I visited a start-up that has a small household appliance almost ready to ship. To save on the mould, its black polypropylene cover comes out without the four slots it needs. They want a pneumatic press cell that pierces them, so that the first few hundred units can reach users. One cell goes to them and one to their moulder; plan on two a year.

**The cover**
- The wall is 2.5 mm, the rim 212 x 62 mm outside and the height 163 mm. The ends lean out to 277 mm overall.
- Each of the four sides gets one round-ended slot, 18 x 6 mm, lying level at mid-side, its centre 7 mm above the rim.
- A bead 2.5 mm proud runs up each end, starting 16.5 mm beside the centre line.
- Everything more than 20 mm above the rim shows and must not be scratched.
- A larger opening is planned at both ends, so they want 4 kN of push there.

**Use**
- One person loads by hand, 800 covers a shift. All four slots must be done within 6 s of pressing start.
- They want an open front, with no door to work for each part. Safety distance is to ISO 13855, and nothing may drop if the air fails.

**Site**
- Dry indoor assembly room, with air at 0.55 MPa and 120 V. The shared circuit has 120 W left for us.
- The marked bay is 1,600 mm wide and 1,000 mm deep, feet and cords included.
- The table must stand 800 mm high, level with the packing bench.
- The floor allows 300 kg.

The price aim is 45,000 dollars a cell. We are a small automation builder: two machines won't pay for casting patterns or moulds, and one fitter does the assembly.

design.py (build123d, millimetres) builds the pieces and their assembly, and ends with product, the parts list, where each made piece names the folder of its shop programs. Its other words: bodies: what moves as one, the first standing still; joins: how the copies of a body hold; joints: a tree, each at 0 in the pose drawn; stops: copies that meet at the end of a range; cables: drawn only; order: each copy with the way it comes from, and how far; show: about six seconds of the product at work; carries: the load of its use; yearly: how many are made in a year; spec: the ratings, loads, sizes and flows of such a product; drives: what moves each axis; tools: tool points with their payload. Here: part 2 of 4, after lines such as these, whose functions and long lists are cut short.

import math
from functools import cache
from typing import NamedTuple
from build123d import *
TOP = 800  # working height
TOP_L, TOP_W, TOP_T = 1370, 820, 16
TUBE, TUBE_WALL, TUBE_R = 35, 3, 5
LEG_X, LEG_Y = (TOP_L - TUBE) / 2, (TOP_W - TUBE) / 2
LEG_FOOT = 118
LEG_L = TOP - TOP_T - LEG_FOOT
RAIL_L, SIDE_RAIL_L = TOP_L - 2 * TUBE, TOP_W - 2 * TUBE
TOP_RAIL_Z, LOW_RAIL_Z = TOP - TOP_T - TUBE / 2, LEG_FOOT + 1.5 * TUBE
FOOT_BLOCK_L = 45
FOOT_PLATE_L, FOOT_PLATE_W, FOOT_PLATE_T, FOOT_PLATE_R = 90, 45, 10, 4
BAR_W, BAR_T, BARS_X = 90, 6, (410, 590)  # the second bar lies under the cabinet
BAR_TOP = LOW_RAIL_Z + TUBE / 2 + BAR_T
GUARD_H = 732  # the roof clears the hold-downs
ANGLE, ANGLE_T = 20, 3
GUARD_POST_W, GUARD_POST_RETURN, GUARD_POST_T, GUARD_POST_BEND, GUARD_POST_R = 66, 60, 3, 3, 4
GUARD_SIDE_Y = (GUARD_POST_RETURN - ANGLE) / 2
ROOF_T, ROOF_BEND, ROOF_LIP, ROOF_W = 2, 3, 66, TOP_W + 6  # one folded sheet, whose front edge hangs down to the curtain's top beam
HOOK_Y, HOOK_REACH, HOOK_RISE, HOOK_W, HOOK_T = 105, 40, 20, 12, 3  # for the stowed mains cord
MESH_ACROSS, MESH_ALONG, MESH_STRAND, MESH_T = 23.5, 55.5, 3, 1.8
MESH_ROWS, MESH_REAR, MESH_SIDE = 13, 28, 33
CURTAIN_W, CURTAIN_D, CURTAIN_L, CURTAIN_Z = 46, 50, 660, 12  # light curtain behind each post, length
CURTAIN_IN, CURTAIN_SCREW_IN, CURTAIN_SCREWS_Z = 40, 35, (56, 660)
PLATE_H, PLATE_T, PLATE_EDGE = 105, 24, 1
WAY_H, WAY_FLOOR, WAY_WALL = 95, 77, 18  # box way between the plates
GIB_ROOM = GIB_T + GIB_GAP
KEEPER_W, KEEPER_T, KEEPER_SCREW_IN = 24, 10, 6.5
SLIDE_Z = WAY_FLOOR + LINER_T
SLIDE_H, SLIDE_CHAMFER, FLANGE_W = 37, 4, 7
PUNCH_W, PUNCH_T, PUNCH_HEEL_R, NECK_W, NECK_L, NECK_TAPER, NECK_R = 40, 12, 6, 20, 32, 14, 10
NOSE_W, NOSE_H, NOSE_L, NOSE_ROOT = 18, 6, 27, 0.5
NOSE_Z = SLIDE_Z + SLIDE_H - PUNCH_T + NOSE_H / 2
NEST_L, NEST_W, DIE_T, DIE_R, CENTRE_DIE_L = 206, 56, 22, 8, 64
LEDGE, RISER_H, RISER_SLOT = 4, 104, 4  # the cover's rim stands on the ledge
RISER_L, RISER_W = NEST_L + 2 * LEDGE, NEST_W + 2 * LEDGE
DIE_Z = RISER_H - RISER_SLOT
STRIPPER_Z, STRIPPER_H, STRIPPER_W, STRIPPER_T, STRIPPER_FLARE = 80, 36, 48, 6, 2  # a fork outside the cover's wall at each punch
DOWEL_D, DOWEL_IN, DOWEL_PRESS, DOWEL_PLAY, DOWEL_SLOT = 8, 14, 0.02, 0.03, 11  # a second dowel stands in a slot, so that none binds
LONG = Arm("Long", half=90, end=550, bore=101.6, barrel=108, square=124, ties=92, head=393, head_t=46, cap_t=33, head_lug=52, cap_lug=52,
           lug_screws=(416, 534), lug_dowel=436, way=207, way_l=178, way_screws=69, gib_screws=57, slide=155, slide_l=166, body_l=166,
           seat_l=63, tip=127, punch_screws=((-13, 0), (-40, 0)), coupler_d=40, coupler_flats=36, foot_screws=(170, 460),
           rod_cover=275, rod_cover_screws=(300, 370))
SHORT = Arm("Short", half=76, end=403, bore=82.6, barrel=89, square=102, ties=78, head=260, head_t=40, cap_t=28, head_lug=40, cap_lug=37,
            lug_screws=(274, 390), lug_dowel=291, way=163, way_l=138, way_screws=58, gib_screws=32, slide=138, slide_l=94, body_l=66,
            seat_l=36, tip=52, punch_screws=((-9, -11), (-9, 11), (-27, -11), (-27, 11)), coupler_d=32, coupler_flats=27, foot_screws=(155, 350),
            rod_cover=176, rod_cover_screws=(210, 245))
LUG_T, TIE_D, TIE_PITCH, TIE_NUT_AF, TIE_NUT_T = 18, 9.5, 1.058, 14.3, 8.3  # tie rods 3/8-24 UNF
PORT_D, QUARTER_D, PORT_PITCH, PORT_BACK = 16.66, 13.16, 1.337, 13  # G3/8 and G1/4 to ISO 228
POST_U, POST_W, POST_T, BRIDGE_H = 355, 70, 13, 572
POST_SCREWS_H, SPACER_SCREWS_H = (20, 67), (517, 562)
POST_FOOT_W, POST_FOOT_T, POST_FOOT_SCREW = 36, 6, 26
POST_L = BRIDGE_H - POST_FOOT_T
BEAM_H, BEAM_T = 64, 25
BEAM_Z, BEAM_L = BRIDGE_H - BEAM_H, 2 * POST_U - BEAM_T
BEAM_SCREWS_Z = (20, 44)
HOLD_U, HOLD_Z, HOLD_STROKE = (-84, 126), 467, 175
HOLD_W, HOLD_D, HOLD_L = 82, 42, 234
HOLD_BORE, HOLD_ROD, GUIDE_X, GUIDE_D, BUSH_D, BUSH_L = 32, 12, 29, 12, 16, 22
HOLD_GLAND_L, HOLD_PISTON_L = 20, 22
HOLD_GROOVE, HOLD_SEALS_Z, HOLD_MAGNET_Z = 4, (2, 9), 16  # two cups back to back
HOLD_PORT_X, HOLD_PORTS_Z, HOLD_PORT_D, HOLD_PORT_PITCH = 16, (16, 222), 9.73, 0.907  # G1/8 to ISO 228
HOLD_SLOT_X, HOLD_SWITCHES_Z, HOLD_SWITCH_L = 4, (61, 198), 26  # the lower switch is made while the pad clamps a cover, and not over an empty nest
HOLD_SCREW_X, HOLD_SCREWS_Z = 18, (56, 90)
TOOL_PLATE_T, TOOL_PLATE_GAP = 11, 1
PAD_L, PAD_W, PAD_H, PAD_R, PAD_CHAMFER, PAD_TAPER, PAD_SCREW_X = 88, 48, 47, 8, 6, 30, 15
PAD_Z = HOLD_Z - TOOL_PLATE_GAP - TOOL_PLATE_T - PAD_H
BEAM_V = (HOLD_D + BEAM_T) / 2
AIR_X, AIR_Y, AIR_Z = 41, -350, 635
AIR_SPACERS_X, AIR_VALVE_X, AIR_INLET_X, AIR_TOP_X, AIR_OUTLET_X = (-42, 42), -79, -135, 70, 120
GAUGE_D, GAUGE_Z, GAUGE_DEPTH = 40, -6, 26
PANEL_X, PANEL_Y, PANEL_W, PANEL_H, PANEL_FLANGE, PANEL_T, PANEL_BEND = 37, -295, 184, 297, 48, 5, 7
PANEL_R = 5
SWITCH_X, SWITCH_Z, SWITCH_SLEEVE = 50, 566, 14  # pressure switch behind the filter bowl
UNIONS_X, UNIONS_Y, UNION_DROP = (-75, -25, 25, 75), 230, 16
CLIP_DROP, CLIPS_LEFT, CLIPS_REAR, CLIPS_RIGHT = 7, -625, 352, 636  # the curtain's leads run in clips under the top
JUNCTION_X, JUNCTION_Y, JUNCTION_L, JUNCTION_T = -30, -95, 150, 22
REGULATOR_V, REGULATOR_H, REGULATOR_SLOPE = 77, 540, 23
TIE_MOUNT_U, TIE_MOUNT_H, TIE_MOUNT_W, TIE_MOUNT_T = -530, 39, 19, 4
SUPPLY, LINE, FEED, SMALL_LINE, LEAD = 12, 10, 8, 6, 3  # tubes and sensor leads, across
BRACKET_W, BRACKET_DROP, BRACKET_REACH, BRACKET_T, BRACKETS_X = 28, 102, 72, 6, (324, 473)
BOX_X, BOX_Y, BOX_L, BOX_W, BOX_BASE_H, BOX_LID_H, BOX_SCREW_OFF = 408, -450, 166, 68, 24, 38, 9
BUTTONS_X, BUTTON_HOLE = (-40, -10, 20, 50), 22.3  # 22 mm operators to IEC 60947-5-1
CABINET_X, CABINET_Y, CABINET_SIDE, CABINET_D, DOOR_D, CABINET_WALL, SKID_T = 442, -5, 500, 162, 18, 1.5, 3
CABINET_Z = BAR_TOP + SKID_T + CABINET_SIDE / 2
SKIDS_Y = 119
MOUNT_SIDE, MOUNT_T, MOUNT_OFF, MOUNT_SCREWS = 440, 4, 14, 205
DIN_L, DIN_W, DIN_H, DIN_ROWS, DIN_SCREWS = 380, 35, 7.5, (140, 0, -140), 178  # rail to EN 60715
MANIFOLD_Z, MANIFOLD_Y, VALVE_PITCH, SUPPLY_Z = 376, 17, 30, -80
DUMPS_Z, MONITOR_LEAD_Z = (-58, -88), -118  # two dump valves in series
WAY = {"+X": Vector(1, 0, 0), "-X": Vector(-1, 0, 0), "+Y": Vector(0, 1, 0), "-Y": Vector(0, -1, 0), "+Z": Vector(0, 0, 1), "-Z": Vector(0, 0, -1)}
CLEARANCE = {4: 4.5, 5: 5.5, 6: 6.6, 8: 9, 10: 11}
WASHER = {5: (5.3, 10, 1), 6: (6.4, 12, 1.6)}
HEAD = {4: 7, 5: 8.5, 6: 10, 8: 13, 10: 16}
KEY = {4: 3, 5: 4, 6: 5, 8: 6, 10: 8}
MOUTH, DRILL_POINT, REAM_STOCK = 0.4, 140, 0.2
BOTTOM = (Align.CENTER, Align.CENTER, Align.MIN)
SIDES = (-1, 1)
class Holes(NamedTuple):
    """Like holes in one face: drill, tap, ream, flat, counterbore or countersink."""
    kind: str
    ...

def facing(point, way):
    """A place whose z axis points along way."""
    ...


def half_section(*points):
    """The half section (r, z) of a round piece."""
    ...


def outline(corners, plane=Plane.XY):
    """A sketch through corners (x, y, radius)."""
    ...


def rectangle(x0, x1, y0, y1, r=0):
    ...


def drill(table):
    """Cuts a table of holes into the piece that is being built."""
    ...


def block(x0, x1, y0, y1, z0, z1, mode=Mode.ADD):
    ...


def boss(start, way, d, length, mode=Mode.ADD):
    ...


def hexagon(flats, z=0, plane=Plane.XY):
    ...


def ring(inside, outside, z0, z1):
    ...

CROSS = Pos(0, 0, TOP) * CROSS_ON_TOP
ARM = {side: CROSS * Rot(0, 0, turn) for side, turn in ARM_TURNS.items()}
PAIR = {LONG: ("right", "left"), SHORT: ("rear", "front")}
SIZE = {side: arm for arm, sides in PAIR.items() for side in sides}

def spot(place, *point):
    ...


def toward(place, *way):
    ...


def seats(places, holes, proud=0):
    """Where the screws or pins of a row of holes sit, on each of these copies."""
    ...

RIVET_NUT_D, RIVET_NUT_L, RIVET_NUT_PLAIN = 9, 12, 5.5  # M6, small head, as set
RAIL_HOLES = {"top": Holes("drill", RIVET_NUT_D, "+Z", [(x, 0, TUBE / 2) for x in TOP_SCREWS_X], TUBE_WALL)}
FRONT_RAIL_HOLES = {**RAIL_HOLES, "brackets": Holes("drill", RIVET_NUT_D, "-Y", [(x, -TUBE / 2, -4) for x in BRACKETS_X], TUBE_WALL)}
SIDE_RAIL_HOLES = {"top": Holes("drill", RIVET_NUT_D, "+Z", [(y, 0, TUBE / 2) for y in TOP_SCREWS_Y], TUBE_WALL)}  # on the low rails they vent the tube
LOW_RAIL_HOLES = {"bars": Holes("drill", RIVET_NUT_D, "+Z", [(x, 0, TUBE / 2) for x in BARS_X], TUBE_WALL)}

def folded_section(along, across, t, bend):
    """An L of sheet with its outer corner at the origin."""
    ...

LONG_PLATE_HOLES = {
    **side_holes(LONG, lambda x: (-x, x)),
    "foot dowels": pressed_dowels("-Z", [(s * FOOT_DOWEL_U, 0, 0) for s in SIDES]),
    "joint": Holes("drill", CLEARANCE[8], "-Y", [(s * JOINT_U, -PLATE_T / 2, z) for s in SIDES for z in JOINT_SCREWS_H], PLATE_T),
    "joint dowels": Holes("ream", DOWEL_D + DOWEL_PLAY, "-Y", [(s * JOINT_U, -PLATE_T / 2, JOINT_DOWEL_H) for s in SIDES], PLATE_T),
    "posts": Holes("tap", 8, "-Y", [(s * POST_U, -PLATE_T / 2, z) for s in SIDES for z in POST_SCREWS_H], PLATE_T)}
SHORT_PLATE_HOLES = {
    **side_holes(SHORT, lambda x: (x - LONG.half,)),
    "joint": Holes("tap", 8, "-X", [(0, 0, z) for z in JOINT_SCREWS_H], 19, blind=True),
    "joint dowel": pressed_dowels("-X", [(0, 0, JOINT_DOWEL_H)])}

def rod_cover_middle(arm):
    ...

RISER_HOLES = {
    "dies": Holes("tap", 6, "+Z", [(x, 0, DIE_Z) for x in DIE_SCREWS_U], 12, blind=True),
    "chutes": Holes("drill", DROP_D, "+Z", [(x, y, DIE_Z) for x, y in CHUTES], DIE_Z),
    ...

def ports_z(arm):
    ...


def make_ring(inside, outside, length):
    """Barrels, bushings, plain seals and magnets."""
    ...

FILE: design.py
@cache
def make_reed_switch():
    """Clipped over a tie rod, its body over the barrel."""
    with BuildPart() as switch:
        boss((0, 0, -6), "+Z", 16, 12)
        block(-24, 2, 6.5, 15, -11, 11)
        boss((0, 0, -11), "+Z", TIE_D, 22, Mode.SUBTRACT)
        block(0.3 - TIE_D / 2, TIE_D / 2 - 0.3, -8, 0, -6, 6, Mode.SUBTRACT)
    return switch.part


@cache
def make_elbow_stem(thread, rise):
    with BuildPart() as stem:
        boss((0, 0, -0.5 * thread), "+Z", thread, 0.5 * thread)
        extrude(hexagon(round(1.15 * thread)), 0.3 * rise)
        boss((0, 0, 0), "+Z", 0.8 * thread, 0.42 * rise)
        boss((0, 0, -0.5 * thread), "+Z", 0.5 * thread, 2 * rise, Mode.SUBTRACT)
    return stem.part


@cache
def make_elbow_body(tube, rise, reach):
    """The swivel of an elbow speed control; its tube leaves toward +x."""
    with BuildPart() as elbow:
        boss((0, 0, 0.42 * rise), "+Z", 1.2 * tube + 2, 0.58 * rise + 0.7 * tube)
        boss((0, 0, rise), "+X", 1.2 * tube + 3, reach)
        boss((0, 0, 0), "+Z", 0.6 * tube, rise + 1, Mode.SUBTRACT)
        boss((0, 0, rise), "+X", tube, reach, Mode.SUBTRACT)
    return elbow.part


@cache
def make_collar(tube):
    return make_ring(tube + 0.2, 1.2 * tube + 4, 3)


# ---------------------------------------------------------------- bridge and hold-downs

POST_HOLES = {"plate": Holes("drill", CLEARANCE[8], "-Y", [(0, -POST_T / 2, h - POST_FOOT_T) for h in POST_SCREWS_H], POST_T),
              "spacer": Holes("drill", CLEARANCE[8], "-Y", [(0, -POST_T / 2, h - POST_FOOT_T) for h in SPACER_SCREWS_H], POST_T)}
POST_FOOT_HOLES = {"top": Holes("drill", CLEARANCE[6], "+Z", [(0, -POST_FOOT_SCREW, POST_FOOT_T)], POST_FOOT_T)}
SPACER_HOLES = {
    "beam": Holes("drill", CLEARANCE[8], "+X", [(BEAM_T / 2, BEAM_V, z) for z in BEAM_SCREWS_Z], BEAM_T),
    "regulator": Holes("tap", 5, "+X", [(BEAM_T / 2, REGULATOR_V, REGULATOR_H - BEAM_Z)], 10, blind=True),
    "union": Holes("tap", 4, "+Z", [(0, 15, BEAM_H)], 9, blind=True),
    "front": Holes("tap", 8, "-Y", [(0, -LONG.half, h - BEAM_Z) for h in SPACER_SCREWS_H], 19, blind=True),
    "rear": Holes("tap", 8, "+Y", [(0, LONG.half, h - BEAM_Z) for h in SPACER_SCREWS_H], 19, blind=True)}
BEAM_HOLES = {
    "cylinders": Holes("drill", CLEARANCE[6], "+Y", [(u + s * HOLD_SCREW_X, BEAM_T / 2, HOLD_Z + z - BEAM_Z) for u in HOLD_U for s in SIDES
        for z in HOLD_SCREWS_Z], BEAM_T),
    "right": Holes("tap", 8, "+X", [(BEAM_L / 2, 0, z) for z in BEAM_SCREWS_Z], 22, blind=True),
    "left": Holes("tap", 8, "-X", [(-BEAM_L / 2, 0, z) for z in BEAM_SCREWS_Z], 22, blind=True)}
PAD_OUTLINE = rectangle(-PAD_L / 2, PAD_L / 2, -PAD_W / 2, PAD_W / 2, PAD_R)
PAD_CHAMFER_H = PAD_CHAMFER / math.tan(math.radians(PAD_TAPER))
PAD_HOLES = {"plate": Holes("counterbore", 6, "-Z", [(s * PAD_SCREW_X, 0, 0) for s in SIDES], PAD_H, sunk=28)}
HOLD_HOLES = {"beam": Holes("tap", 6, "+Y", [(s * HOLD_SCREW_X, HOLD_D / 2, z) for s in SIDES for z in HOLD_SCREWS_Z], 12),
              "ports": Holes("tap", HOLD_PORT_D, "-Y", [(HOLD_PORT_X, -HOLD_D / 2, z) for z in HOLD_PORTS_Z], 6, fine=HOLD_PORT_PITCH)}
TOOL_PLATE_HOLES = {"pad": Holes("tap", 6, "-Z", [(s * PAD_SCREW_X, 0, 0) for s in SIDES], TOOL_PLATE_T)}
ROD_SCREW_HOLES = {"rods": Holes("counterbore", 5, "-Z", [(s * GUIDE_X, 0, 0) for s in (-1, 0, 1)], TOOL_PLATE_T, sunk=5.5)}


@cache
def make_bridge_post():
    with BuildPart() as post:
        Box(POST_W, POST_T, POST_L, align=BOTTOM)
        drill(POST_HOLES)
    return post.part


@cache
def make_post_foot():
    with BuildPart() as foot:
        extrude(outline(rectangle(-POST_W / 2, POST_W / 2, -POST_FOOT_W, 0)), POST_FOOT_T)
        drill(POST_FOOT_HOLES)
    return foot.part


@cache
def make_bridge_spacer():
    with BuildPart() as spacer:
        Box(BEAM_T, 2 * LONG.half, BEAM_H, align=BOTTOM)
        drill(SPACER_HOLES)
    return spacer.part


@cache
def make_bridge_beam():
    with BuildPart() as beam:
        Box(BEAM_L, BEAM_T, BEAM_H, align=BOTTOM)
        drill(BEAM_HOLES)
    return beam.part


@cache
def make_pad():
    with BuildPart() as pad:
        extrude(outline(PAD_OUTLINE, Plane.XY.offset(PAD_CHAMFER_H)), PAD_H - PAD_CHAMFER_H)
        extrude(pad.faces().sort_by(Axis.Z)[0], PAD_CHAMFER_H, taper=PAD_TAPER)
        drill(PAD_HOLES)
    return pad.part


@cache
def make_hold_body():
    """Extruded body: the cylinder's bore between two guide bores, and the switch slot in its face."""
    face = -HOLD_D / 2
    with BuildPart() as body:
        with BuildSketch():
            RectangleRounded(HOLD_W, HOLD_D, 2)
            Circle(HOLD_BORE / 2, mode=Mode.SUBTRACT)
            with Locations(*[(s * GUIDE_X, 0) for s in SIDES]):
                Circle(BUSH_D / 2, mode=Mode.SUBTRACT)
            with Locations((HOLD_SLOT_X, face)):
                Rectangle(4, 7, mode=Mode.SUBTRACT)
            with Locations((-30, face), (-21, face)):
                Rectangle(3, 4, mode=Mode.SUBTRACT)
        extrude(amount=HOLD_L)
        drill(HOLD_HOLES)
        for z in HOLD_PORTS_Z:
            boss((HOLD_PORT_X - 1, face, z), "+Y", 4, HOLD_D / 2, Mode.SUBTRACT)
        for x, z in ((-13, 18), (-13, 195), (19, 195)):
            boss((x, face, z), "+Y", 4, 4, Mode.SUBTRACT)
    return body.part


@cache
def make_hold_gland():
    with BuildPart() as gland:
        revolve(ring(HOLD_ROD + 0.06, HOLD_BORE, 0, 12), Axis.Z)
        revolve(ring(HOLD_ROD + 0.06, 22, 12, HOLD_GLAND_L), Axis.Z)
        revolve(ring(HOLD_ROD, HOLD_ROD + 8, 2, 6), Axis.Z, mode=Mode.SUBTRACT)
    return gland.part


HOLD_PISTON_Z = HOLD_GLAND_L + HOLD_STROKE


@cache
def make_hold_cap():
    with BuildPart() as cap:
        boss((0, 0, HOLD_L - 9), "+Z", HOLD_BORE, 9)
        boss((0, 0, HOLD_PISTON_Z + HOLD_PISTON_L), "+Z", 22, HOLD_L - HOLD_PISTON_Z - HOLD_PISTON_L)
    return cap.part


@cache
def make_hold_piston():
    with BuildPart() as piston:
        revolve(ring(HOLD_ROD, HOLD_BORE - 0.2, 0, HOLD_PISTON_L), Axis.Z)
        for z in (*HOLD_SEALS_Z, HOLD_MAGNET_Z):
            revolve(ring(HOLD_BORE - 2 * HOLD_GROOVE, HOLD_BORE, z, z + HOLD_GROOVE), Axis.Z, mode=Mode.SUBTRACT)
    return piston.part


@cache
def make_hold_rod(d, length):
    with BuildPart() as rod:
        boss((0, 0, 0), "+Z", d, length)
        chamfer(rod.edges().sort_by(Axis.Z)[-1], 0.5)
        boss((0, 0, 0), "+Z", 5, 14, Mode.SUBTRACT)
    return rod.part


@cache
def make_tool_plate():
    with BuildPart() as plate:
        extrude(outline(rectangle(-HOLD_W / 2, HOLD_W / 2, -HOLD_D / 2, HOLD_D / 2, 2)), TOOL_PLATE_T)
        drill({**TOOL_PLATE_HOLES, **ROD_SCREW_HOLES})
    return plate.part


@cache
def make_slot_switch():
    with BuildPart() as switch:
        block(-2, 2, -0.5, 3.5, 0, HOLD_SWITCH_L)
    return switch.part


@cache
def make_plug(d, length):
    with BuildPart() as plug:
        Cylinder(d / 2, length, align=BOTTOM)
        chamfer(plug.edges().sort_by(Axis.Z)[-1], min(d, length) / 6)
    return plug.part


# In-line regulator on the bridge: its origin is the screw on the spacer's outer face.
INLINE = Plane((17, -17, 33), x_dir=(0, 1, 0), z_dir=(math.cos(math.radians(REGULATOR_SLOPE)), 0, -math.sin(math.radians(REGULATOR_SLOPE)))).location
INLINE_IN, INLINE_OUT, INLINE_DOWN = spot(INLINE, 0, 0, -42), spot(INLINE, 0, 0, 49), Vector(-0.5, 0, -math.sqrt(0.75))


CHECK_L, BLEED_Z, BLEED_OUT = 28, 16, 13  # bleed button


@cache
def make_check_valve():
    """Lets air freely to the hold-downs' lower ports, and lets out all but 0.05 MPa: 35 N on a pad that weighs 10 N. Its button bleeds the rest."""
    with BuildPart() as valve:
        revolve(ring(FEED, 18, 0, CHECK_L), Axis.Z)
        boss((5, 0, BLEED_Z), "+X", 8, BLEED_OUT - 7)
        boss((5, 0, BLEED_Z), "+X", 5, BLEED_OUT - 5)
    return valve.part


@cache
def make_fork_collar():
    return make_ring(SMALL_LINE + 0.2, 9.6, 3)


@cache
def make_inline_clamp():
    with BuildPart() as clamp:
        extrude(hexagon(16, -12, Plane(INLINE)), 26)
        block(0, 2, -22, 7, -7, 29)
        block(0, 12, -22, -12, 27, 29)
        boss(spot(INLINE, 0, 0, -20), toward(INLINE, 0, 0, 1), 5, 40, Mode.SUBTRACT)
        boss((0, 0, 0), "+X", CLEARANCE[5], 2, Mode.SUBTRACT)
    return clamp.part


@cache
def make_inline_inlet():
    with BuildPart() as elbow:
        boss(spot(INLINE, 0, 0, -49), toward(INLINE, 0, 0, 1), 14, 13)
        boss(INLINE_IN, "+Y", 12, 17)
        boss(INLINE_IN, "+Y", 8, 17, Mode.SUBTRACT)
        boss(INLINE_IN, toward(INLINE, 0, 0, 1), 5, 6, Mode.SUBTRACT)
    return elbow.part


@cache
def make_inline_outlet():
    """An elbow with a Y on its end, one branch for each hold-down."""
    with BuildPart() as fork:
        boss(spot(INLINE, 0, 0, 42), toward(INLINE, 0, 0, 1), 13, 14)
        boss(INLINE_OUT, INLINE_DOWN, 11, 28)
        for s in SIDES:
            boss(INLINE_OUT + INLINE_DOWN * 22 + Vector(0, 5 * s, 0), INLINE_DOWN, 11.5, 20)
        for s in SIDES:
            boss(INLINE_OUT + INLINE_DOWN * 26 + Vector(0, 5 * s, 0), INLINE_DOWN, 6, 16, Mode.SUBTRACT)
        boss(INLINE_OUT, INLINE_DOWN, 5, 28, Mode.SUBTRACT)
        boss(spot(INLINE, 0, 0, 42), toward(INLINE, 0, 0, 1), 5, 8, Mode.SUBTRACT)
    return fork.part


UNION_HOLES = {"screw": Holes("drill", CLEARANCE[4], "-Z", [(14, 12, -6)], 6)}


def branch(tube):
    return (tube + 4) / 2


@cache
def make_union(tube):
    """Push-in Y on a foot: two branches toward -y, the stem toward +y."""
    d, off = tube + 5, branch(tube)
    with BuildPart() as union:
        for s in SIDES:
            boss((s * off, 2, -UNION_DROP), "-Y", d, 27)
        boss((0, 0, -UNION_DROP), "+Y", FEED + 6, 27)
        block(-4, 4, 4, 20, -UNION_DROP, 0)
        block(-4, 20, 4, 20, -6, 0)
        for s in SIDES:
            boss((s * off, 0, -UNION_DROP), "-Y", tube, 25, Mode.SUBTRACT)
        boss((0, -4, -UNION_DROP), "+Y", FEED, 31, Mode.SUBTRACT)
        drill(UNION_HOLES)
    return union.part


# ---------------------------------------------------------------- air set: the origin is where the regulator's axis meets the ports

AIR_BACK = PANEL_Y - AIR_Y
AIR_SPACER_HOLES = {"panel": Holes("tap", 6, "+Y", [(0, AIR_BACK, 0)], 14, blind=True)}
PANEL_TOP_HOLES = [(s * 65, 27) for s in SIDES]
PANEL_FACE_HOLES = [*[(AIR_X + x - PANEL_X, AIR_Z - TOP + TOP_T, CLEARANCE[6]) for x in AIR_SPACERS_X],
                    *[(SWITCH_X - PANEL_X + x, SWITCH_Z - TOP + TOP_T, d) for x, d in ((-13, CLEARANCE[4]), (0, 10), (13, CLEARANCE[4]))]]
SWITCH_HOLES = {"panel": Holes("tap", 4, "+Y", [(s * 13, 0, 0) for s in SIDES], 13, blind=True)}


@cache
def make_air_panel():
    """Hangs from the top plate by its flange."""
    with BuildPart() as panel:
        section = [(y, -z, r) for y, z, r in folded_section(PANEL_FLANGE, PANEL_H, PANEL_T, PANEL_BEND)]
        extrude(outline(section, Plane.YZ), PANEL_W / 2, both=True)
        fillet(panel.edges().filter_by(Axis.Y).group_by(Axis.Z)[0], PANEL_R)
        with Locations(*PANEL_TOP_HOLES):
            Hole(CLEARANCE[6] / 2, PANEL_T)
        for x, z, d in PANEL_FACE_HOLES:
            with Locations(facing((x, 0, z), "-Y")):
                Hole(d / 2, PANEL_T)
    return panel.part


def pipe_port(face, at, d=PORT_D, pitch=PORT_PITCH):
    return Holes("tap", d, face, [at], 9, fine=pitch)


AIR_SPACER_HALF, OUTLET_TOP = 18, 18
VALVE_HOLES = {"inlet": pipe_port("-X", (-110, 0, 0)), "outlet": pipe_port("+X", (-60, 0, 0))}
REGULATOR_HOLES = {"gauge": pipe_port("-Y", (0, -26, GAUGE_Z), HOLD_PORT_D, HOLD_PORT_PITCH), "inlet": pipe_port("-X", (-24, 0, 0)),
    "outlet": pipe_port("+X", (24, 0, 0))}
OUTLET_HOLES = {"inlet": pipe_port("-X", (60, 0, 0)), "side": pipe_port("+X", (92, 0, 0)), "top": pipe_port("+Z", (AIR_TOP_X, 0, OUTLET_TOP), QUARTER_D),
                "front": pipe_port("-Y", (AIR_TOP_X, -22, 0), HOLD_PORT_D, HOLD_PORT_PITCH)}
ELBOW_HOLES = {"coupling": pipe_port("-Z", (AIR_INLET_X, 0, -22), QUARTER_D)}
NIPPLE_L = 8


def air_passage():
    boss((-150, 0, 0), "+X", 10, 300, Mode.SUBTRACT)


@cache
def make_lockout_valve():
    with BuildPart() as valve:
        block(-110, -60, -22, 22, -16, 16)
        chamfer(valve.edges().filter_by(Axis.X), 2)
        block(-96, -64, -23, -22, -6, 6)
        boss((AIR_VALVE_X, 0, -16), "-Z", 23, 16)
        air_passage()
        boss((AIR_VALVE_X, 0, 0), "-Z", 8, 32, Mode.SUBTRACT)
        drill(VALVE_HOLES)
    return valve.part


@cache
def make_lockout_handle():
    with BuildPart() as handle:
        extrude(outline([(-92, 16, 0), (-66, 16, 0), (-66, 46, 5), (-80, 55, 4), (-92, 50, 4)], Plane.XZ), 7, both=True)
        block(-108, -90, -9, 9, 16, 23)
        block(-86, -72, -22, 0, 16, 34)
        boss((-101, 0, 16), "+Z", 7, 7, Mode.SUBTRACT)
    return handle.part


@cache
def make_silencer():
    with BuildPart() as silencer:
        revolve(half_section((4, 0), (10.5, 0), (10.5, -69), (8, -72), (0, -72), (0, -66), (4, -66)), Axis.Z)
        for z in range(-64, -6, 7):
            revolve(ring(20, 22, z, z + 1.5), Axis.Z, mode=Mode.SUBTRACT)
    return silencer.part


@cache
def make_air_spacer():
    """Joins two modules by its nipples and stands off the panel."""
    with BuildPart() as spacer:
        block(-AIR_SPACER_HALF, AIR_SPACER_HALF, -23, 23, -14, 14)
        boss((-AIR_SPACER_HALF - NIPPLE_L, 0, 0), "+X", PORT_D, 2 * (AIR_SPACER_HALF + NIPPLE_L))
        block(-7, 7, -20, 20, 14, 22)
        block(-6, 6, 23, AIR_BACK, -12, 12)
        air_passage()
        drill(AIR_SPACER_HOLES)
    return spacer.part


@cache
def make_regulator_body():
    with BuildPart() as body:
        extrude(outline(rectangle(-24, 24, -26, 26, 5), Plane.XY.offset(-32)), 52)
        air_passage()
        boss((0, 0, -32), "+Z", 14, 52, Mode.SUBTRACT)
        boss((0, 0, GAUGE_Z), "-Y", 3, 26, Mode.SUBTRACT)
        drill(REGULATOR_HOLES)
    return body.part


@cache
def make_regulator_knob():
    with BuildPart() as knob:
        revolve(half_section((24, 20), (28, 20), (28, 30), (22, 34), (22, 39), (18, 39), (18, 47), (20, 47), (19, 84), (16, 87), (0, 87), (0, 80), (13, 80),
                (13, 32), (24, 26)), Axis.Z)
        with PolarLocations(20.5, 12):
            boss((0, 0, 54), "+Z", 4, 33, Mode.SUBTRACT)
    return knob.part


@cache
def make_regulator_stem():
    """Diaphragm, stem and poppet."""
    with BuildPart() as stem:
        revolve(half_section((0, -24), (6, -24), (6, -18), (2, -16), (2, 20), (23, 20), (23, 22), (3, 22), (3, 80), (0, 80)), Axis.Z)
    return stem.part


@cache
def make_filter_element():
    with BuildPart() as element:
        revolve(half_section((7, -32), (14, -32), (14, -75), (19, -80), (19, -82), (0, -82), (0, -75), (7, -75)), Axis.Z)
    return element.part


@cache
def make_filter_bowl():
    with BuildPart() as bowl:
        revolve(half_section((22, -32), (24.5, -32), (24.5, -134), (17, -142), (6, -142), (6, -166), (4, -166), (4, -178), (0, -178), (0, -139), (16, -139),
                (22, -132)), Axis.Z)
    return bowl.part


@cache
def make_bowl_guard():
    with BuildPart() as guard:
        revolve(half_section((24.5, -32), (27, -32), (27, -136), (18, -145), (8, -145), (8, -142), (17, -142), (24.5, -134)), Axis.Z)
        for turn, z, length, width in ((0, -52, 32, 18), (50, -100, 46, 10), (130, -100, 46, 10), (230, -100, 46, 10), (310, -100, 46, 10)):
            with BuildSketch(Plane.XZ.rotated((0, 0, turn))):
                with Locations((0, z)):
                    SlotOverall(length, width, rotation=90)
            extrude(amount=30, mode=Mode.SUBTRACT)
    return guard.part


@cache
def make_gauge_case():
    """z points out of the dial."""
    depth = GAUGE_DEPTH
    with BuildPart() as case:
        revolve(half_section((0, -depth - NIPPLE_L), (HOLD_PORT_D / 2, -depth - NIPPLE_L), (HOLD_PORT_D / 2, -depth), (8, -depth), (8, 6 - depth),
                             (GAUGE_D / 2 + 1, 6 - depth), (GAUGE_D / 2 + 1, 0), (GAUGE_D / 2, 0), (GAUGE_D / 2, -3), (0, -3)), Axis.Z)
    return case.part


@cache
def make_gauge_dial():
    with BuildPart() as dial:
        boss((0, 0, -3), "+Z", GAUGE_D, 1.5)
        with BuildSketch(Plane.XY.offset(-1.5)):
            with PolarLocations(GAUGE_D / 2 - 3.5, 11, -45, 270, endpoint=True):
                Rectangle(4, 0.7)
        extrude(amount=-0.4, mode=Mode.SUBTRACT)
    return dial.part


@cache
def make_gauge_needle():
    with BuildPart() as needle:
        extrude(outline([(-10, -11, 0), (5, 3, 0), (3, 5, 0)], Plane.XY.offset(-1.5)), 0.8)
        boss((0, 0, -1.5), "+Z", 4, 1.2)
    return needle.part


@cache
def make_outlet_block():
    with BuildPart() as outlet:
        block(60, 92, -22, 22, -14, OUTLET_TOP)
        chamfer(outlet.edges().filter_by(Axis.X), 2)
        air_passage()
        boss((AIR_TOP_X, 0, 0), "+Z", 8, OUTLET_TOP, Mode.SUBTRACT)
        drill(OUTLET_HOLES)
    return outlet.part


@cache
def make_port_plug():
    with BuildPart() as plug:
        boss((0, 0, 0), "+Z", 13, 3)
        boss((0, 0, 0), "-Z", HOLD_PORT_D, NIPPLE_L)
        extrude(hexagon(5, 3), -4, mode=Mode.SUBTRACT)
    return plug.part


@cache
def make_brass_fitting(thread, flats, length, bore):
    with BuildPart() as fitting:
        extrude(hexagon(flats), length / 2)
        boss((0, 0, 0), "+Z", flats - 2, length)
        boss((0, 0, 0), "-Z", thread, NIPPLE_L)
        boss((0, 0, 2), "+Z", bore, length, Mode.SUBTRACT)
        boss((0, 0, 2), "-Z", 8, length, Mode.SUBTRACT)
    return fitting.part


@cache
def make_inlet_elbow():
    with BuildPart() as elbow:
        block(AIR_INLET_X - 10, AIR_INLET_X + 10, -10, 10, -22, 10)
        fillet(elbow.edges().filter_by(Axis.Y).group_by(Axis.Z)[-1].sort_by(Axis.X)[0], 7)
        boss((AIR_INLET_X, 0, 0), "+X", PORT_D, NIPPLE_L - 110 - AIR_INLET_X)
        boss((AIR_INLET_X, 0, 0), "+X", 10, 40, Mode.SUBTRACT)
        boss((AIR_INLET_X, 0, 4), "-Z", 9, 40, Mode.SUBTRACT)
        drill(ELBOW_HOLES)
    return elbow.part


@cache
def make_quick_coupling():
    with BuildPart() as coupling:
        revolve(half_section((4.5, NIPPLE_L - 22), (QUARTER_D / 2, NIPPLE_L - 22), (QUARTER_D / 2, -22), (7.5, -22), (7.5, -34), (9, -34), (9, -46),
                             (11, -46), (11, -62), (10, -62), (10, -92), (7.5, -98), (7.5, -106), (9.5, -106), (9.5, -120), (8, -120), (8, -108), (4.5, -108)),
                                 Axis.Z)
        extrude(hexagon(20, -58), 12)
        boss((0, 0, -108), "+Z", 9, 80, Mode.SUBTRACT)
    return coupling.part


@cache
def make_outlet_elbow():
    with BuildPart() as elbow:
        boss((104, 0, 0), "+X", 17, AIR_OUTLET_X - 104)
        boss((AIR_OUTLET_X, 0, -9), "+Z", 19, 32)
        boss((104, 0, 0), "+X", 9, AIR_OUTLET_X - 104, Mode.SUBTRACT)
        boss((AIR_OUTLET_X, 0, -5), "+Z", 12, 28, Mode.SUBTRACT)
    return elbow.part


@cache
def make_pressure_switch():
    with BuildPart() as switch:
        block(-20, 20, -25, 0, -15, 15)
        fillet(switch.edges().filter_by(Axis.Y), 3)
        boss((-20, -13, 0), "-X", 15, 8)
        boss((0, 0, 0), "+Y", 9, SWITCH_SLEEVE)
        boss((-28, -13, 0), "+X", 10, 14, Mode.SUBTRACT)
        drill(SWITCH_HOLES)
    return switch.part


# Valve manifold: its origin lies on the cabinet's rear wall, in the face that carries the fittings.
VALVES_Z = [i * VALVE_PITCH for i in (-1, 0, 1)]
VALVE_PORTS_Z = [z + s * VALVE_PITCH / 4 for z in VALVES_Z for s in SIDES]
MANIFOLD_HOLES = {"cabinet": Holes("drill", CLEARANCE[5], "+Y", [(x, 6, z) for x in (35, 70) for z in (-118, 56)], 6)}
FITTING_L, COIL_END, COIL_Y, EXHAUSTS_X, EXHAUST_Y = 18, 120, 47, (12, 54), 14
MONITOR_LEAD = (22, 66, DUMPS_Z[1] - 10)


@cache
def make_manifold():
    with BuildPart() as base:
        block(0, 80, 0, 34, -110, 48)
        block(20, 80, 0, 6, -126, 64)
        drill(MANIFOLD_HOLES)
        boss((40, MANIFOLD_Y, -100), "+Z", 12, 140, Mode.SUBTRACT)
        for x in EXHAUSTS_X:
            boss((x, EXHAUST_Y, -50), "+Z", 7, 98, Mode.SUBTRACT)
        boss((0, MANIFOLD_Y, SUPPLY_Z), "+X", 12, 40, Mode.SUBTRACT)
        for z in VALVE_PORTS_Z:
            boss((0, MANIFOLD_Y + 3, z), "+X", 8, 28, Mode.SUBTRACT)
            boss((26, MANIFOLD_Y + 3, z), "+Y", 4, 14, Mode.SUBTRACT)
    return base.part


@cache
def make_valve_body():
    with BuildPart() as valve:
        block(3, 77, 34, 60, -13, 13)
        chamfer(valve.edges().filter_by(Axis.X), 1.5)
        boss((7, COIL_Y, 0), "+X", 12, 70, Mode.SUBTRACT)
    return valve.part


@cache
def make_valve_spool():
    with BuildPart() as spool:
        boss((7, COIL_Y, 0), "+X", 6, 62)
        for x in (7, 21, 35, 49, 63):
            boss((x, COIL_Y, 0), "+X", 12, 6)
    return spool.part


@cache
def make_valve_coil():
    with BuildPart() as coil:
        block(77, COIL_END, 35, 59, -11, 11)
        fillet(coil.edges().filter_by(Axis.X), 3)
    return coil.part


@cache
def make_valve_monitor():
    """Lies across both dump valves, with a switch on each spool."""
    x, y, z = MONITOR_LEAD
    with BuildPart() as monitor:
        block(x - 15, x + 15, y - 6, y + 6, z, DUMPS_Z[0] + 10)
        fillet(monitor.edges().filter_by(Axis.Y), 3)
    return monitor.part


# ---------------------------------------------------------------- controls

BRACKET_HOLES = {"rail": Holes("drill", CLEARANCE[6], "+Y", [(0, BRACKET_T, BRACKET_DROP - TUBE / 2 - 4)], BRACKET_T),
                 "box": Holes("drill", CLEARANCE[4], "-Z", [(-BOX_SCREW_OFF, -BOX_Y - TOP_W / 2, 0)], BRACKET_T)}
BOX_HOLES = {"brackets": Holes("tap", 4, "-Z", [(x + BOX_SCREW_OFF - BOX_X, 0, 0) for x in BRACKETS_X], 12),
             "glands": Holes("tap", 16, "-Z", [(-55, s * 13, 0) for s in SIDES], 6, fine=1.5)}
JUNCTION_HOLES = {"top": Holes("drill", CLEARANCE[4], "-Z", [(s * (JUNCTION_L / 2 - 7), 0, -JUNCTION_T) for s in SIDES], JUNCTION_T)}
JUNCTION_SOCKETS = [(20 * i - 50, s * 10, -JUNCTION_T - 14) for i in range(6) for s in SIDES]


@cache
def make_button_bracket():
    """A slice of aluminium angle; its heel is the origin."""
    with BuildPart() as bracket:
        with BuildSketch(Plane.YZ):
            Rectangle(BRACKET_REACH, BRACKET_T, align=Align.MIN)
            Rectangle(BRACKET_T, BRACKET_DROP, align=Align.MIN)
        extrude(amount=BRACKET_W / 2, both=True)
        drill(BRACKET_HOLES)
    return bracket.part


@cache
def make_box_base():
    with BuildPart() as base:
        extrude(outline(rectangle(-BOX_L / 2, BOX_L / 2, -BOX_W / 2, BOX_W / 2, 4)), BOX_BASE_H)
        extrude(outline(rectangle(2.5 - BOX_L / 2, BOX_L / 2 - 2.5, 2.5 - BOX_W / 2, BOX_W / 2 - 2.5, 2), Plane.XY.offset(6)), BOX_BASE_H, mode=Mode.SUBTRACT)
        for p in BOX_HOLES["brackets"].at:
            boss(p, "+Z", 10, 12)
        drill(BOX_HOLES)
    return base.part


@cache
def make_box_lid():
    with BuildPart() as lid:
        extrude(outline(rectangle(-BOX_L / 2, BOX_L / 2, -BOX_W / 2, BOX_W / 2, 4)), BOX_LID_H)
        fillet(lid.edges().group_by(Axis.Z)[-1], 2)
        extrude(outline(rectangle(2.5 - BOX_L / 2, BOX_L / 2 - 2.5, 2.5 - BOX_W / 2, BOX_W / 2 - 2.5, 2)), BOX_LID_H - 3, mode=Mode.SUBTRACT)
        with Locations(*[(x, 0, BOX_LID_H) for x in BUTTONS_X]):
            Hole(BUTTON_HOLE / 2, 3)
        with Locations((0, 0, BOX_LID_H)), GridLocations(BOX_L - 14, BOX_W - 14, 2, 2):
            Hole(3.5, 1.5)
    return lid.part


@cache
def make_button_body():
    """Bezel, barrel and contact block."""
    with BuildPart() as body:
        revolve(half_section((0, 0), (0, -14), (14, -14), (14, -3), (11, -3), (11, 0), (14.5, 0), (14, 8), (0, 8)), Axis.Z)
        block(-13, 13, -18, 18, -40, -14)
    return body.part


@cache
def make_button_cap(d, height):
    with BuildPart() as cap:
        Cylinder(d / 2, height, align=BOTTOM)
        fillet(cap.edges().sort_by(Axis.Z)[-1], 2.5)
    return cap.part


@cache
def make_cable_clip():
    """Sticks under the top; the lead runs along x."""
    with BuildPart() as clip:
        block(-9.5, 9.5, -9.5, 9.5, -2, 0)
        block(-4, 4, -4.5, 4.5, -CLIP_DROP - 4.5, 0)
        boss((-4, 0, -CLIP_DROP), "+X", 5.4, 8, Mode.SUBTRACT)
        block(-4, 4, -2, 2, -CLIP_DROP - 4.5, -CLIP_DROP, Mode.SUBTRACT)
    return clip.part


@cache
def make_tie_mount():
    with BuildPart() as mount:
        Box(TIE_MOUNT_W, TIE_MOUNT_W, TIE_MOUNT_T / 2, align=BOTTOM)
        Box(TIE_MOUNT_W / 2, TIE_MOUNT_W / 2, TIE_MOUNT_T, align=BOTTOM)
        block(-TIE_MOUNT_W / 2, TIE_MOUNT_W / 2, -2, 2, TIE_MOUNT_T / 2, TIE_MOUNT_T - 1, Mode.SUBTRACT)
        Hole(1.5)
    return mount.part


@cache
def make_junction_box():
    with BuildPart() as box:
        block(-JUNCTION_L / 2, JUNCTION_L / 2, -20, 20, -JUNCTION_T, 0)
        fillet(box.edges().filter_by(Axis.Z), 5)
        for p in JUNCTION_SOCKETS:
            boss(p, "+Z", 10, 14)
        drill(JUNCTION_HOLES)
    return box.part


# Cabinet: x runs from its back toward the door; y and z are from its middle.
HALF = CABINET_SIDE / 2
GLANDS_X = 146
EARTH_STUD, EARTH_THREAD, EARTH_LUG_T, EARTH_BARREL = (184, 30), 11.5, 0.8, (2.3, 15)  # earth studs of mounting plate, cabinet, door and top
VALVE_GLANDS_Z = [MANIFOLD_Z + z - CABINET_Z for z in (*VALVES_Z, *DUMPS_Z, MONITOR_LEAD_Z)]
CABINET_HOLES = {
    "plate": Holes("tap", 6, "+X", [(MOUNT_OFF, i * MOUNT_SCREWS, j * MOUNT_SCREWS) for i in SIDES for j in SIDES], 11.5),
    "door": Holes("tap", 6, "+X", [(CABINET_D, i * (HALF - 10), j * (HALF - 60)) for i in SIDES for j in SIDES], 10),
    "bar": Holes("drill", CLEARANCE[6], "+Z", [(BARS_X[1] - CABINET_X, s * SKIDS_Y, CABINET_WALL - HALF) for s in SIDES], CABINET_WALL + SKID_T),
    "skids": Holes("drill", CLEARANCE[6], "+Z", [(BARS_X[0] - CABINET_X, s * SKIDS_Y, -HALF) for s in SIDES], SKID_T),
    "manifold": Holes("tap", 5, "+Y", [(x, HALF, z + MANIFOLD_Z - CABINET_Z) for x, _, z in MANIFOLD_HOLES["cabinet"].at], 7),
    "earth": Holes("tap", 5, "-Y", [(100, HALF - CABINET_WALL - 13, -170)], EARTH_THREAD),
    "front glands": Holes("tap", 16, "-Y", [(45, -HALF, z) for z in (-12, -71)], 7, fine=1.5),
    "rear glands": Holes("tap", 16, "+Y", [(GLANDS_X, HALF, z) for z in (215, 160)], 7, fine=1.5),
    "small glands": Holes("tap", 12, "+Y", [(GLANDS_X, HALF, z) for z in (120, 90, 60, *VALVE_GLANDS_Z, 25)], 7, fine=1.5)}
DOOR_HOLES = {"cabinet": Holes("drill", CLEARANCE[6], "+X", [(DOOR_D, y, z) for _, y, z in CABINET_HOLES["door"].at], DOOR_D),
              "earth": Holes("tap", 5, "-X", [(DOOR_D - CABINET_WALL - 13, 60, 205)], EARTH_THREAD)}
MOUNT_OUTLINE = rectangle(-MOUNT_SIDE / 2, MOUNT_SIDE / 2, -MOUNT_SIDE / 2, MOUNT_SIDE / 2, 5)
MOUNT_FIXINGS = [(y, z) for _, y, z in CABINET_HOLES["plate"].at]
MOUNT_HOLES = {"rails": Holes("tap", 4, "+Z", [(s * DIN_SCREWS, row, MOUNT_T) for row in DIN_ROWS for s in SIDES], MOUNT_T),
               "earth": Holes("drill", CLEARANCE[5], "+Z", [(*EARTH_STUD, MOUNT_T)], MOUNT_T)}
DIN_HOLES = {"plate": Holes("flat", CLEARANCE[4], "+Z", [(s * DIN_SCREWS, 0, 1) for s in SIDES], 1)}
# name: row, place along the rail, width, height, depth
DEVICES = {"Earth terminals": (0, 170, 36, 60, 42), "Breaker": (0, 130, 36, 85, 70), "Power supply": (0, 40, 60, 120, 110),
           "Fuse holder": (0, -40, 36, 80, 62), "Safety relay": (1, 120, 45, 100, 112), "Controller": (1, -30, 190, 90, 75),
           "Terminal strip": (2, 0, 300, 50, 42)}


@cache
def make_cabinet():
    with BuildPart() as cabinet:
        block(0, CABINET_D, -HALF, HALF, -HALF, HALF)
        fillet(cabinet.edges().filter_by(Axis.X), 3)
        inner = HALF - CABINET_WALL
        block(CABINET_WALL, CABINET_D - CABINET_WALL, -inner, inner, -inner, inner, Mode.SUBTRACT)
        block(CABINET_WALL, CABINET_D, 20 - HALF, HALF - 20, 20 - HALF, HALF - 20, Mode.SUBTRACT)
        for s in SIDES:
            block(BARS_X[0] - CABINET_X - 12, CABINET_D, s * SKIDS_Y - 12, s * SKIDS_Y + 12, -HALF - SKID_T, -HALF)
        for holes in CABINET_HOLES.values():
            for p in holes.at if holes.kind == "tap" else ():
                boss(p, -WAY[holes.face], holes.size + 7, MOUNT_OFF if holes.depth > 10 else holes.depth)
        drill(CABINET_HOLES)
    return cabinet.part


@cache
def make_cabinet_door():
    with BuildPart() as door:
        block(0, DOOR_D, -HALF, HALF, -HALF, HALF)
        fillet(door.edges().filter_by(Axis.X), 3)
        chamfer(door.edges().group_by(Axis.X)[0], 1)
        block(0, DOOR_D - CABINET_WALL, 2.5 - HALF, HALF - 2.5, 2.5 - HALF, HALF - 2.5, Mode.SUBTRACT)
        for p in DOOR_HOLES["cabinet"].at:
            boss(p, "-X", 13, DOOR_D)
        boss(DOOR_HOLES["earth"].at[0], "+X", 12, MOUNT_OFF)
        drill(DOOR_HOLES)
    return door.part


@cache
def make_mounting_plate():
    with BuildPart() as plate:
        extrude(outline(MOUNT_OUTLINE), MOUNT_T)
        with Locations(*MOUNT_FIXINGS):
            Hole(CLEARANCE[6] / 2, MOUNT_T)
        drill(MOUNT_HOLES)
    return plate.part


@cache
def make_din_rail():
    with BuildPart() as rail:
        half = [(13.5, 0), (13.5, DIN_H - 1), (DIN_W / 2, DIN_H - 1), (DIN_W / 2, DIN_H), (12.5, DIN_H), (12.5, 1)]
        extrude(outline([(y, z, 0) for y, z in half] + [(-y, z, 0) for y, z in half[::-1]], Plane.YZ), DIN_L / 2, both=True)
        drill(DIN_HOLES)
    return rail.part

@cache
def make_device(name):
    """A control device whose foot hooks behind both edges of the rail, with a row of terminals on each shoulder."""
    _, _, width, height, depth = DEVICES[name]
    with BuildPart() as device:
        block(-width / 2, width / 2, -height / 2, height / 2, DIN_H - 3, depth - 12)
        block(-width / 2, width / 2, 14 - height / 2, height / 2 - 14, depth - 12, depth)
        block(-width / 2, width / 2, -DIN_W / 2, DIN_W / 2, DIN_H - 1, DIN_H, Mode.SUBTRACT)
        block(-width / 2, width / 2, -16, 16, 0, DIN_H, Mode.SUBTRACT)
        with BuildSketch(Plane.XY.offset(depth - 12)):
            with GridLocations(12, height - 14, width // 12, 2):
                Circle(2.5)
        extrude(amount=-3, mode=Mode.SUBTRACT)
    return device.part


@cache
def make_earth_lug():
    with BuildPart() as lug:
        boss((0, 0, 0), "+Z", 10, EARTH_LUG_T)
        block(-2, 2, -9, 0, 0, EARTH_LUG_T)
        boss((0, -EARTH_BARREL[1], EARTH_BARREL[0]), "+Y", 2 * EARTH_BARREL[0], 8)
        boss((0, 0, 0), "+Z", WASHER[5][0], EARTH_LUG_T, Mode.SUBTRACT)
    return lug.part


@cache
def make_mains_plug():
    """Locking plug, hanging blades down; z = 0 is where the cord enters."""
    with BuildPart() as plug:
        revolve(half_section((4.5, 0), (12, 0), (12, -10), (19, -13), (19, -48), (17, -50), (0, -50), (0, -14), (4.5, -14)), Axis.Z)
        for s in SIDES:
            block(s * 9, s * 18, -5, 5, -12, 2)
        with PolarLocations(9, 3):
            block(-0.8, 0.8, -3, 3, -62, -50)
    return plug.part


@cache
def make_lead_connector():
    with BuildPart() as connector:
        revolve(half_section((3, -40), (5, -40), (7, -24), (9, -24), (9, 24), (7, 24), (5, 40), (3, 40)), Axis.Z)
        extrude(hexagon(18, -10), 20)
        boss((0, 0, -10), "+Z", 6, 20, Mode.SUBTRACT)
        for z in (-18, 16):
            revolve(ring(16, 18, z, z + 2), Axis.Z, mode=Mode.SUBTRACT)
    return connector.part


# The moulded cover, as the cell has pierced it; its rim fits over the nest and stands on the riser.
# Rows: height, length, width, sideways shift, place of the bead.
COVER_ROWS = [(0, 212, 62, 0, 20), (10, 212.5, 62.4, 0, 20), (22, 214, 63, 0, 21), (62, 246, 66, 3, 22), (110, 268, 52, -3, 6),
              (143, 272, 42, -7, -1), (160, 266, 34, -10, -4)]
COVER_WALL, COVER_R, BEAD_W, BEAD_H = 2.5, 8, 7, 2.5
CLAMP_STROKE = PAD_Z - RISER_H - COVER_ROWS[-1][0] - BEAD_H


@cache
def make_cover():
    with BuildPart() as cover:
        for z, length, _, _, bead in COVER_ROWS:
            with BuildSketch(Plane.XY.offset(z + BEAD_H)):
                with Locations((bead, 0)):
                    RectangleRounded(BEAD_W, length + 2 * BEAD_H, 2)
        loft()
        for wall, mode in ((0, Mode.ADD), (COVER_WALL, Mode.SUBTRACT)):
            for z, length, width, shift, _ in COVER_ROWS:
                with BuildSketch(Plane.XY.offset(z - wall)):
                    with Locations((shift, 0)):
                        RectangleRounded(width - 2 * wall, length - 2 * wall, COVER_R - wall)
            loft(mode=mode)
        for plane in (Plane.XZ, Plane.YZ):
            with BuildSketch(plane):
                with Locations((0, NOSE_Z - RISER_H)):
                    SlotOverall(NOSE_W, NOSE_H)
            extrude(amount=NEST_L, both=True, mode=Mode.SUBTRACT)
    return cover.part


# ---------------------------------------------------------------- standard parts

@cache
def make_cap_screw(m, length):
    with BuildPart() as screw:
        r, head = m / 2, HEAD[m] / 2
        revolve(half_section((0, -length), (r - 0.5, -length), (r, 0.5 - length), (r, 0), (head, 0), (head, 0.9 * m), (head - 0.09 * m, m), (0, m)), Axis.Z)
        extrude(hexagon(KEY[m], m), -0.55 * m, mode=Mode.SUBTRACT)
    return screw.part


@cache
def make_countersunk_screw(m, length):
    with BuildPart() as screw:
        r = m / 2
        revolve(half_section((0, -length), (r - 0.5, -length), (r, 0.5 - length), (r, -0.62 * m), (1.12 * m, 0), (0, 0)), Axis.Z)
        extrude(hexagon(KEY[m] - 1), -0.44 * m, mode=Mode.SUBTRACT)
    return screw.part


@cache
def make_pan_screw(m, length):
    with BuildPart() as screw:
        r, head, high = m / 2, {5: 4.75, 6: 6}[m], {5: 3.7, 6: 4.6}[m]
        revolve(half_section((0, -length), (r - 0.5, -length), (r, 0.5 - length), (r, 0), (head, 0), (head, 0.45 * high), (0.6 * head, high), (0, high)),
                Axis.Z)
        with Locations((0, 0, high)), PolarLocations(0, 2, 0, 180):
            Box(m, 0.2 * m, high, mode=Mode.SUBTRACT)
    return screw.part


@cache
def make_set_screw(m, length):
    with BuildPart() as screw:
        revolve(half_section((0, -length), (m / 2 - 0.6, -length), (m / 2, 0.6 - length), (m / 2, 0), (0, 0)), Axis.Z)
        extrude(hexagon(m / 2), -m, mode=Mode.SUBTRACT)
    return screw.part


def hexagon_head(flats, height):
    corner = flats / math.sqrt(3)
    edge = 0.8 * (corner - flats / 2)
    extrude(hexagon(flats), height)
    revolve(half_section((0, 0), (flats / 2, 0), (corner + 0.01, edge), (corner + 0.01, height - edge), (flats / 2, height), (0, height)), Axis.Z,
            mode=Mode.INTERSECT)


@cache
def make_nut(m, flats, height):
    with BuildPart() as nut:
        hexagon_head(flats, height)
        Hole(m / 2)
    return nut.part


@cache
def make_rivet_nut():
    r = RIVET_NUT_D / 2
    with BuildPart() as nut:
        revolve(half_section((3.3, 0), (r + MOUTH, 0), (r, -MOUTH), (r, -RIVET_NUT_L), (3, -RIVET_NUT_L), (3, -RIVET_NUT_PLAIN), (3.3, -RIVET_NUT_PLAIN)), Axis.Z)
    return nut.part


@cache
def make_dowel(d, length):
    with BuildPart() as pin:
        Cylinder(d / 2, length, align=BOTTOM)
        chamfer(pin.edges().filter_by(GeomType.CIRCLE), d / 10)
    return pin.part


@cache
def make_cable_gland(m):
    flats, dome, high, bore = {12: (15, 16.7, 22, 6.5), 16: (19, 21.2, 25, 10)}[m]
    with BuildPart() as gland:
        extrude(hexagon(flats), 3.5)
        revolve(half_section((0, -8), (m / 2, -8), (m / 2, 5.5), (dome / 2, 5.5), (dome / 2, high - 6), (m / 2, high), (0, high)), Axis.Z)
        Hole(bore / 2)
    return gland.part


# ---------------------------------------------------------------- where things stand

def turned(origin, x, z):
    return Plane(origin, x_dir=WAY[x], z_dir=WAY[z]).location


CORNERS = [(i, j) for i in SIDES for j in SIDES]
LEGS = [turned((i * LEG_X, j * LEG_Y, LEG_FOOT + LEG_L / 2), "+Z", "-X") for i, j in CORNERS]
FOOT_PLATES = [Pos(i * LEG_X, j * LEG_Y, LEG_FOOT - FOOT_PLATE_T) * Rot(0, 0, 90 + 90 * i) for i, j in CORNERS]
FOOT_BLOCKS = [Pos(i * (RAIL_L - FOOT_BLOCK_L) / 2, j * LEG_Y, LEG_FOOT + TUBE / 2) for i, j in CORNERS]
SIDE_RAILS = [turned((i * LEG_X, 0, z), "+Y", up) for z, up in ((LOW_RAIL_Z, "-Z"), (TOP_RAIL_Z, "+Z")) for i in SIDES]
FRONT_RAIL, REAR_RAIL = (Pos(0, s * LEG_Y, TOP_RAIL_Z) for s in SIDES)
LOW_RAILS = [Pos(0, s * LEG_Y, LOW_RAIL_Z) for s in SIDES]
RIVET_NUTS = [(rail, seat) for rail, place, table in (
    ("Front rail-1", FRONT_RAIL, FRONT_RAIL_HOLES), ("Rear rail-1", REAR_RAIL, RAIL_HOLES), ("Side rail-3", SIDE_RAILS[2], SIDE_RAIL_HOLES),
    ("Side rail-4", SIDE_RAILS[3], SIDE_RAIL_HOLES), ("Low rail-1", LOW_RAILS[0], LOW_RAIL_HOLES), ("Low rail-2", LOW_RAILS[1], LOW_RAIL_HOLES))
    for holes in table.values() for seat in seats([place], holes)]
BARS = [Pos(x, 0, BAR_TOP - BAR_T) for x in BARS_X]
TOP_PLATE = Pos(0, 0, TOP - TOP_T)

OUT_X, OUT_Y = TOP_L / 2, TOP_W / 2
REAR_SILL = turned((0, OUT_Y, TOP), "-X", "+Z")
SIDE_SILLS = [turned((-OUT_X, GUARD_SIDE_Y, TOP), "-Y", "+Z"), turned((OUT_X, GUARD_SIDE_Y, TOP), "+Y", "+Z")]
SIDE_TOP_RAILS = [turned((-OUT_X, GUARD_SIDE_Y, TOP + GUARD_H), "+Y", "-Z"), turned((OUT_X, GUARD_SIDE_Y, TOP + GUARD_H), "-Y", "-Z")]
GUARD_MID = TOP + GUARD_H / 2
GUARD_FEET = [Pos(s * (OUT_X - GUARD_POST_T), GUARD_POST_T - OUT_Y, TOP) * Rot(0, 0, 45 + 45 * s) for s in SIDES]
GUARD_CORNERS = [turned((-OUT_X, OUT_Y, GUARD_MID), "+Z", "+X"), turned((OUT_X, OUT_Y, GUARD_MID), "-Z", "-X")]
REAR_MESHES = [Pos(s * (20 + MESH_REAR * MESH_ACROSS / 2), OUT_Y - ANGLE_T, GUARD_MID) for s in SIDES]
SIDE_MESHES = [Pos(s * (OUT_X - ANGLE_T), OUT_Y - 7 - MESH_SIDE * MESH_ACROSS / 2, GUARD_MID) * Rot(0, 0, -90 * s) for s in SIDES]
ROOF = Pos(0, OUT_Y - ROOF_W, TOP + GUARD_H + ROOF_T)
CORD_HOOK = Pos(OUT_X, HOOK_Y, TOP + GUARD_H - 15)
CURTAINS = [Pos(s * (OUT_X - CURTAIN_IN), GUARD_POST_T + CURTAIN_D / 2 - OUT_Y, TOP + CURTAIN_Z) for s in SIDES]
CURTAIN_SCREWS = [facing((s * (OUT_X - CURTAIN_SCREW_IN), -OUT_Y, TOP + z), "-Y") for s in SIDES for z in CURTAIN_SCREWS_Z]

LONG_PLATES = [ARM[side] * Pos(0, PLATE_T / 2 - LONG.half, 0) for side in PAIR[LONG]]
SHORT_PLATES = [ARM[side] * Pos(LONG.half, s * (SHORT.half - PLATE_T / 2), 0) for side in ("front", "rear") for s in SIDES]
# The rear long plate and the left short plates carry the ways' fixed walls and are located; the others are drawn up against the ways.
PLATES = {**{f"Long plate-{k}": (place, LONG_PLATE_HOLES) for k, place in enumerate(LONG_PLATES, 1)},
          **{f"Short plate-{k}": (place, SHORT_PLATE_HOLES) for k, place in enumerate(SHORT_PLATES, 1)}}
FOOT_SEATS, RISER_SEATS = seats(LONG_PLATES, LONG_PLATE_HOLES["foot dowels"], -DOWEL_IN), seats([CROSS], RISER_HOLES["foot dowels"], -DOWEL_IN)
# Each dowel: the copy that it is pressed into, its seat, and for those in the top the turn of its slot from u, or None in a round hole.
CROSS_DOWELS = [("Long plate-1", FOOT_SEATS[0], 90), ("Long plate-2", FOOT_SEATS[3], None), ("Long plate-2", FOOT_SEATS[2], 0),
                ("Nest riser-1", RISER_SEATS[0], None), ("Nest riser-1", RISER_SEATS[1], 0)]
JOINT_DOWELS = [(name, *seats([PLATES[name][0]], SHORT_PLATE_HOLES["joint dowel"], -DOWEL_IN)) for name in ("Short plate-1", "Short plate-4")]
LUG_DOWELS = [(name, seat) for name, (place, table) in PLATES.items() for seat in seats([place], table["lug dowels"], -DOWEL_IN)]
GIB_TURN = {"right": 0, "left": 180, "rear": 0, "front": 180}  # every gib is set from the front or from the right
WAYS = {side: ARM[side] * Pos(arm.way, 0, 0) * Rot(0, 0, GIB_TURN[side]) for side, arm in SIZE.items()}
LINERS = {side: WAYS[side] * Pos(0, -GIB_ROOM / 2, WAY_FLOOR) for side in SIZE}
GIBS = {side: WAYS[side] * turned((0, -arm.flange, SLIDE_Z), "+X", "-Y") for side, arm in SIZE.items()}
KEEPERS = {side: [WAYS[side] * Rot(0, 0, turn) * Pos(0, arm.gap - KEEPER_SCREW_IN, WAY_H) for turn in (0, 180)] for side, arm in SIZE.items()}
SLIDES = {side: ARM[side] * Pos(arm.slide, 0, SLIDE_Z) for side, arm in SIZE.items()}
PUNCHES = {side: SLIDES[side] * Pos(arm.seat_l, 0, SLIDE_H - PUNCH_T) for side, arm in SIZE.items()}
CYLINDERS = {side: ARM[side] * turned((arm.head, 0, PLATE_H), "+Y", "+X") for side, arm in SIZE.items()}
COUPLERS = {side: CYLINDERS[side] * Pos(0, 0, arm.slide + arm.body_l - arm.head) for side, arm in SIZE.items()}
ROD_COVERS = {side: ARM[side] * Pos(rod_cover_middle(SIZE[side]), 0, PLATE_H) for side in ("right", "front")}
STRIPPERS = [ARM[side] * turned(((RISER_L if arm is LONG else RISER_W) / 2, 0, STRIPPER_Z), "+Y", "+X") for side, arm in SIZE.items()]
END_DIES = [ARM[side] * Pos(CENTRE_DIE_L / 2, 0, DIE_Z) for side in PAIR[LONG]]
CENTRE_DIE = CROSS * Pos(0, 0, DIE_Z)
ELBOW_TURNS = {"right": (14, 0), "left": (14, 0), "rear": (232, 205), "front": (290, 270)}  # head, cap
ELBOWS = {side: [ARM[side] * Pos(arm.head + z, 0, PLATE_H + arm.square / 2) * Rot(0, 0, turn) for z, turn in zip(ports_z(arm), ELBOW_TURNS[side])]
    for side, arm in SIZE.items()}
REED_SIDE = {"right": -1, "left": 1, "rear": -1, "front": 1}  # the tie rod that carries the switch by the cap
REEDS = {side: [CYLINDERS[side] * Pos(s * arm.ties / 2, arm.ties / 2, z) * Rot(0, 90 - 90 * s, 0)
                for s, z in ((-REED_SIDE[side], arm.head_t + 20), (REED_SIDE[side], arm.length - arm.cap_t - 16))] for side, arm in SIZE.items()}

POST_SIDES = [CROSS * Rot(0, 0, turn) * Pos(s * POST_U, -LONG.half, 0) for turn in (0, 180) for s in SIDES]
POSTS = [place * Pos(0, -POST_T / 2, POST_FOOT_T) for place in POST_SIDES]
SPACERS = [CROSS * Pos(s * POST_U, 0, BEAM_Z) for s in SIDES]
BEAM = CROSS * Pos(0, BEAM_V, BEAM_Z)
BEAM_SCREWS = [CROSS * facing((s * (POST_U + BEAM_T / 2), BEAM_V, BEAM_Z + z), (s, 0, 0)) for s in SIDES for z in BEAM_SCREWS_Z]
HOLDS = [CROSS * Pos(u, 0, HOLD_Z) for u in HOLD_U]
TOOL_PLATES = [place * Pos(0, 0, -TOOL_PLATE_GAP - TOOL_PLATE_T) for place in HOLDS]
PADS = [CROSS * Pos(u, 0, PAD_Z) for u in HOLD_U]
SMALL_TURNS = ((55, -55), (130, -40))  # lower and upper port of each hold-down
SMALL_ELBOWS = [place * turned((HOLD_PORT_X, -HOLD_D / 2, z), "+X", "-Y") * Rot(0, 0, turn) for place, turns in zip(HOLDS, SMALL_TURNS)
    for z, turn in zip(HOLD_PORTS_Z, turns)]
SLOT_SWITCHES = [place * Pos(HOLD_SLOT_X, -HOLD_D / 2, z) for place in HOLDS for z in HOLD_SWITCHES_Z]
HOLD_PISTONS = [place * Pos(0, 0, HOLD_PISTON_Z) for place in HOLDS]
HOLD_SEALS = [place * at for place in HOLD_PISTONS for at in (Pos(0, 0, HOLD_SEALS_Z[0] + HOLD_GROOVE) * Rot(180, 0, 0), Pos(0, 0, HOLD_SEALS_Z[1]))]
REGULATOR = CROSS * Pos(POST_U + BEAM_T / 2, REGULATOR_V, REGULATOR_H)
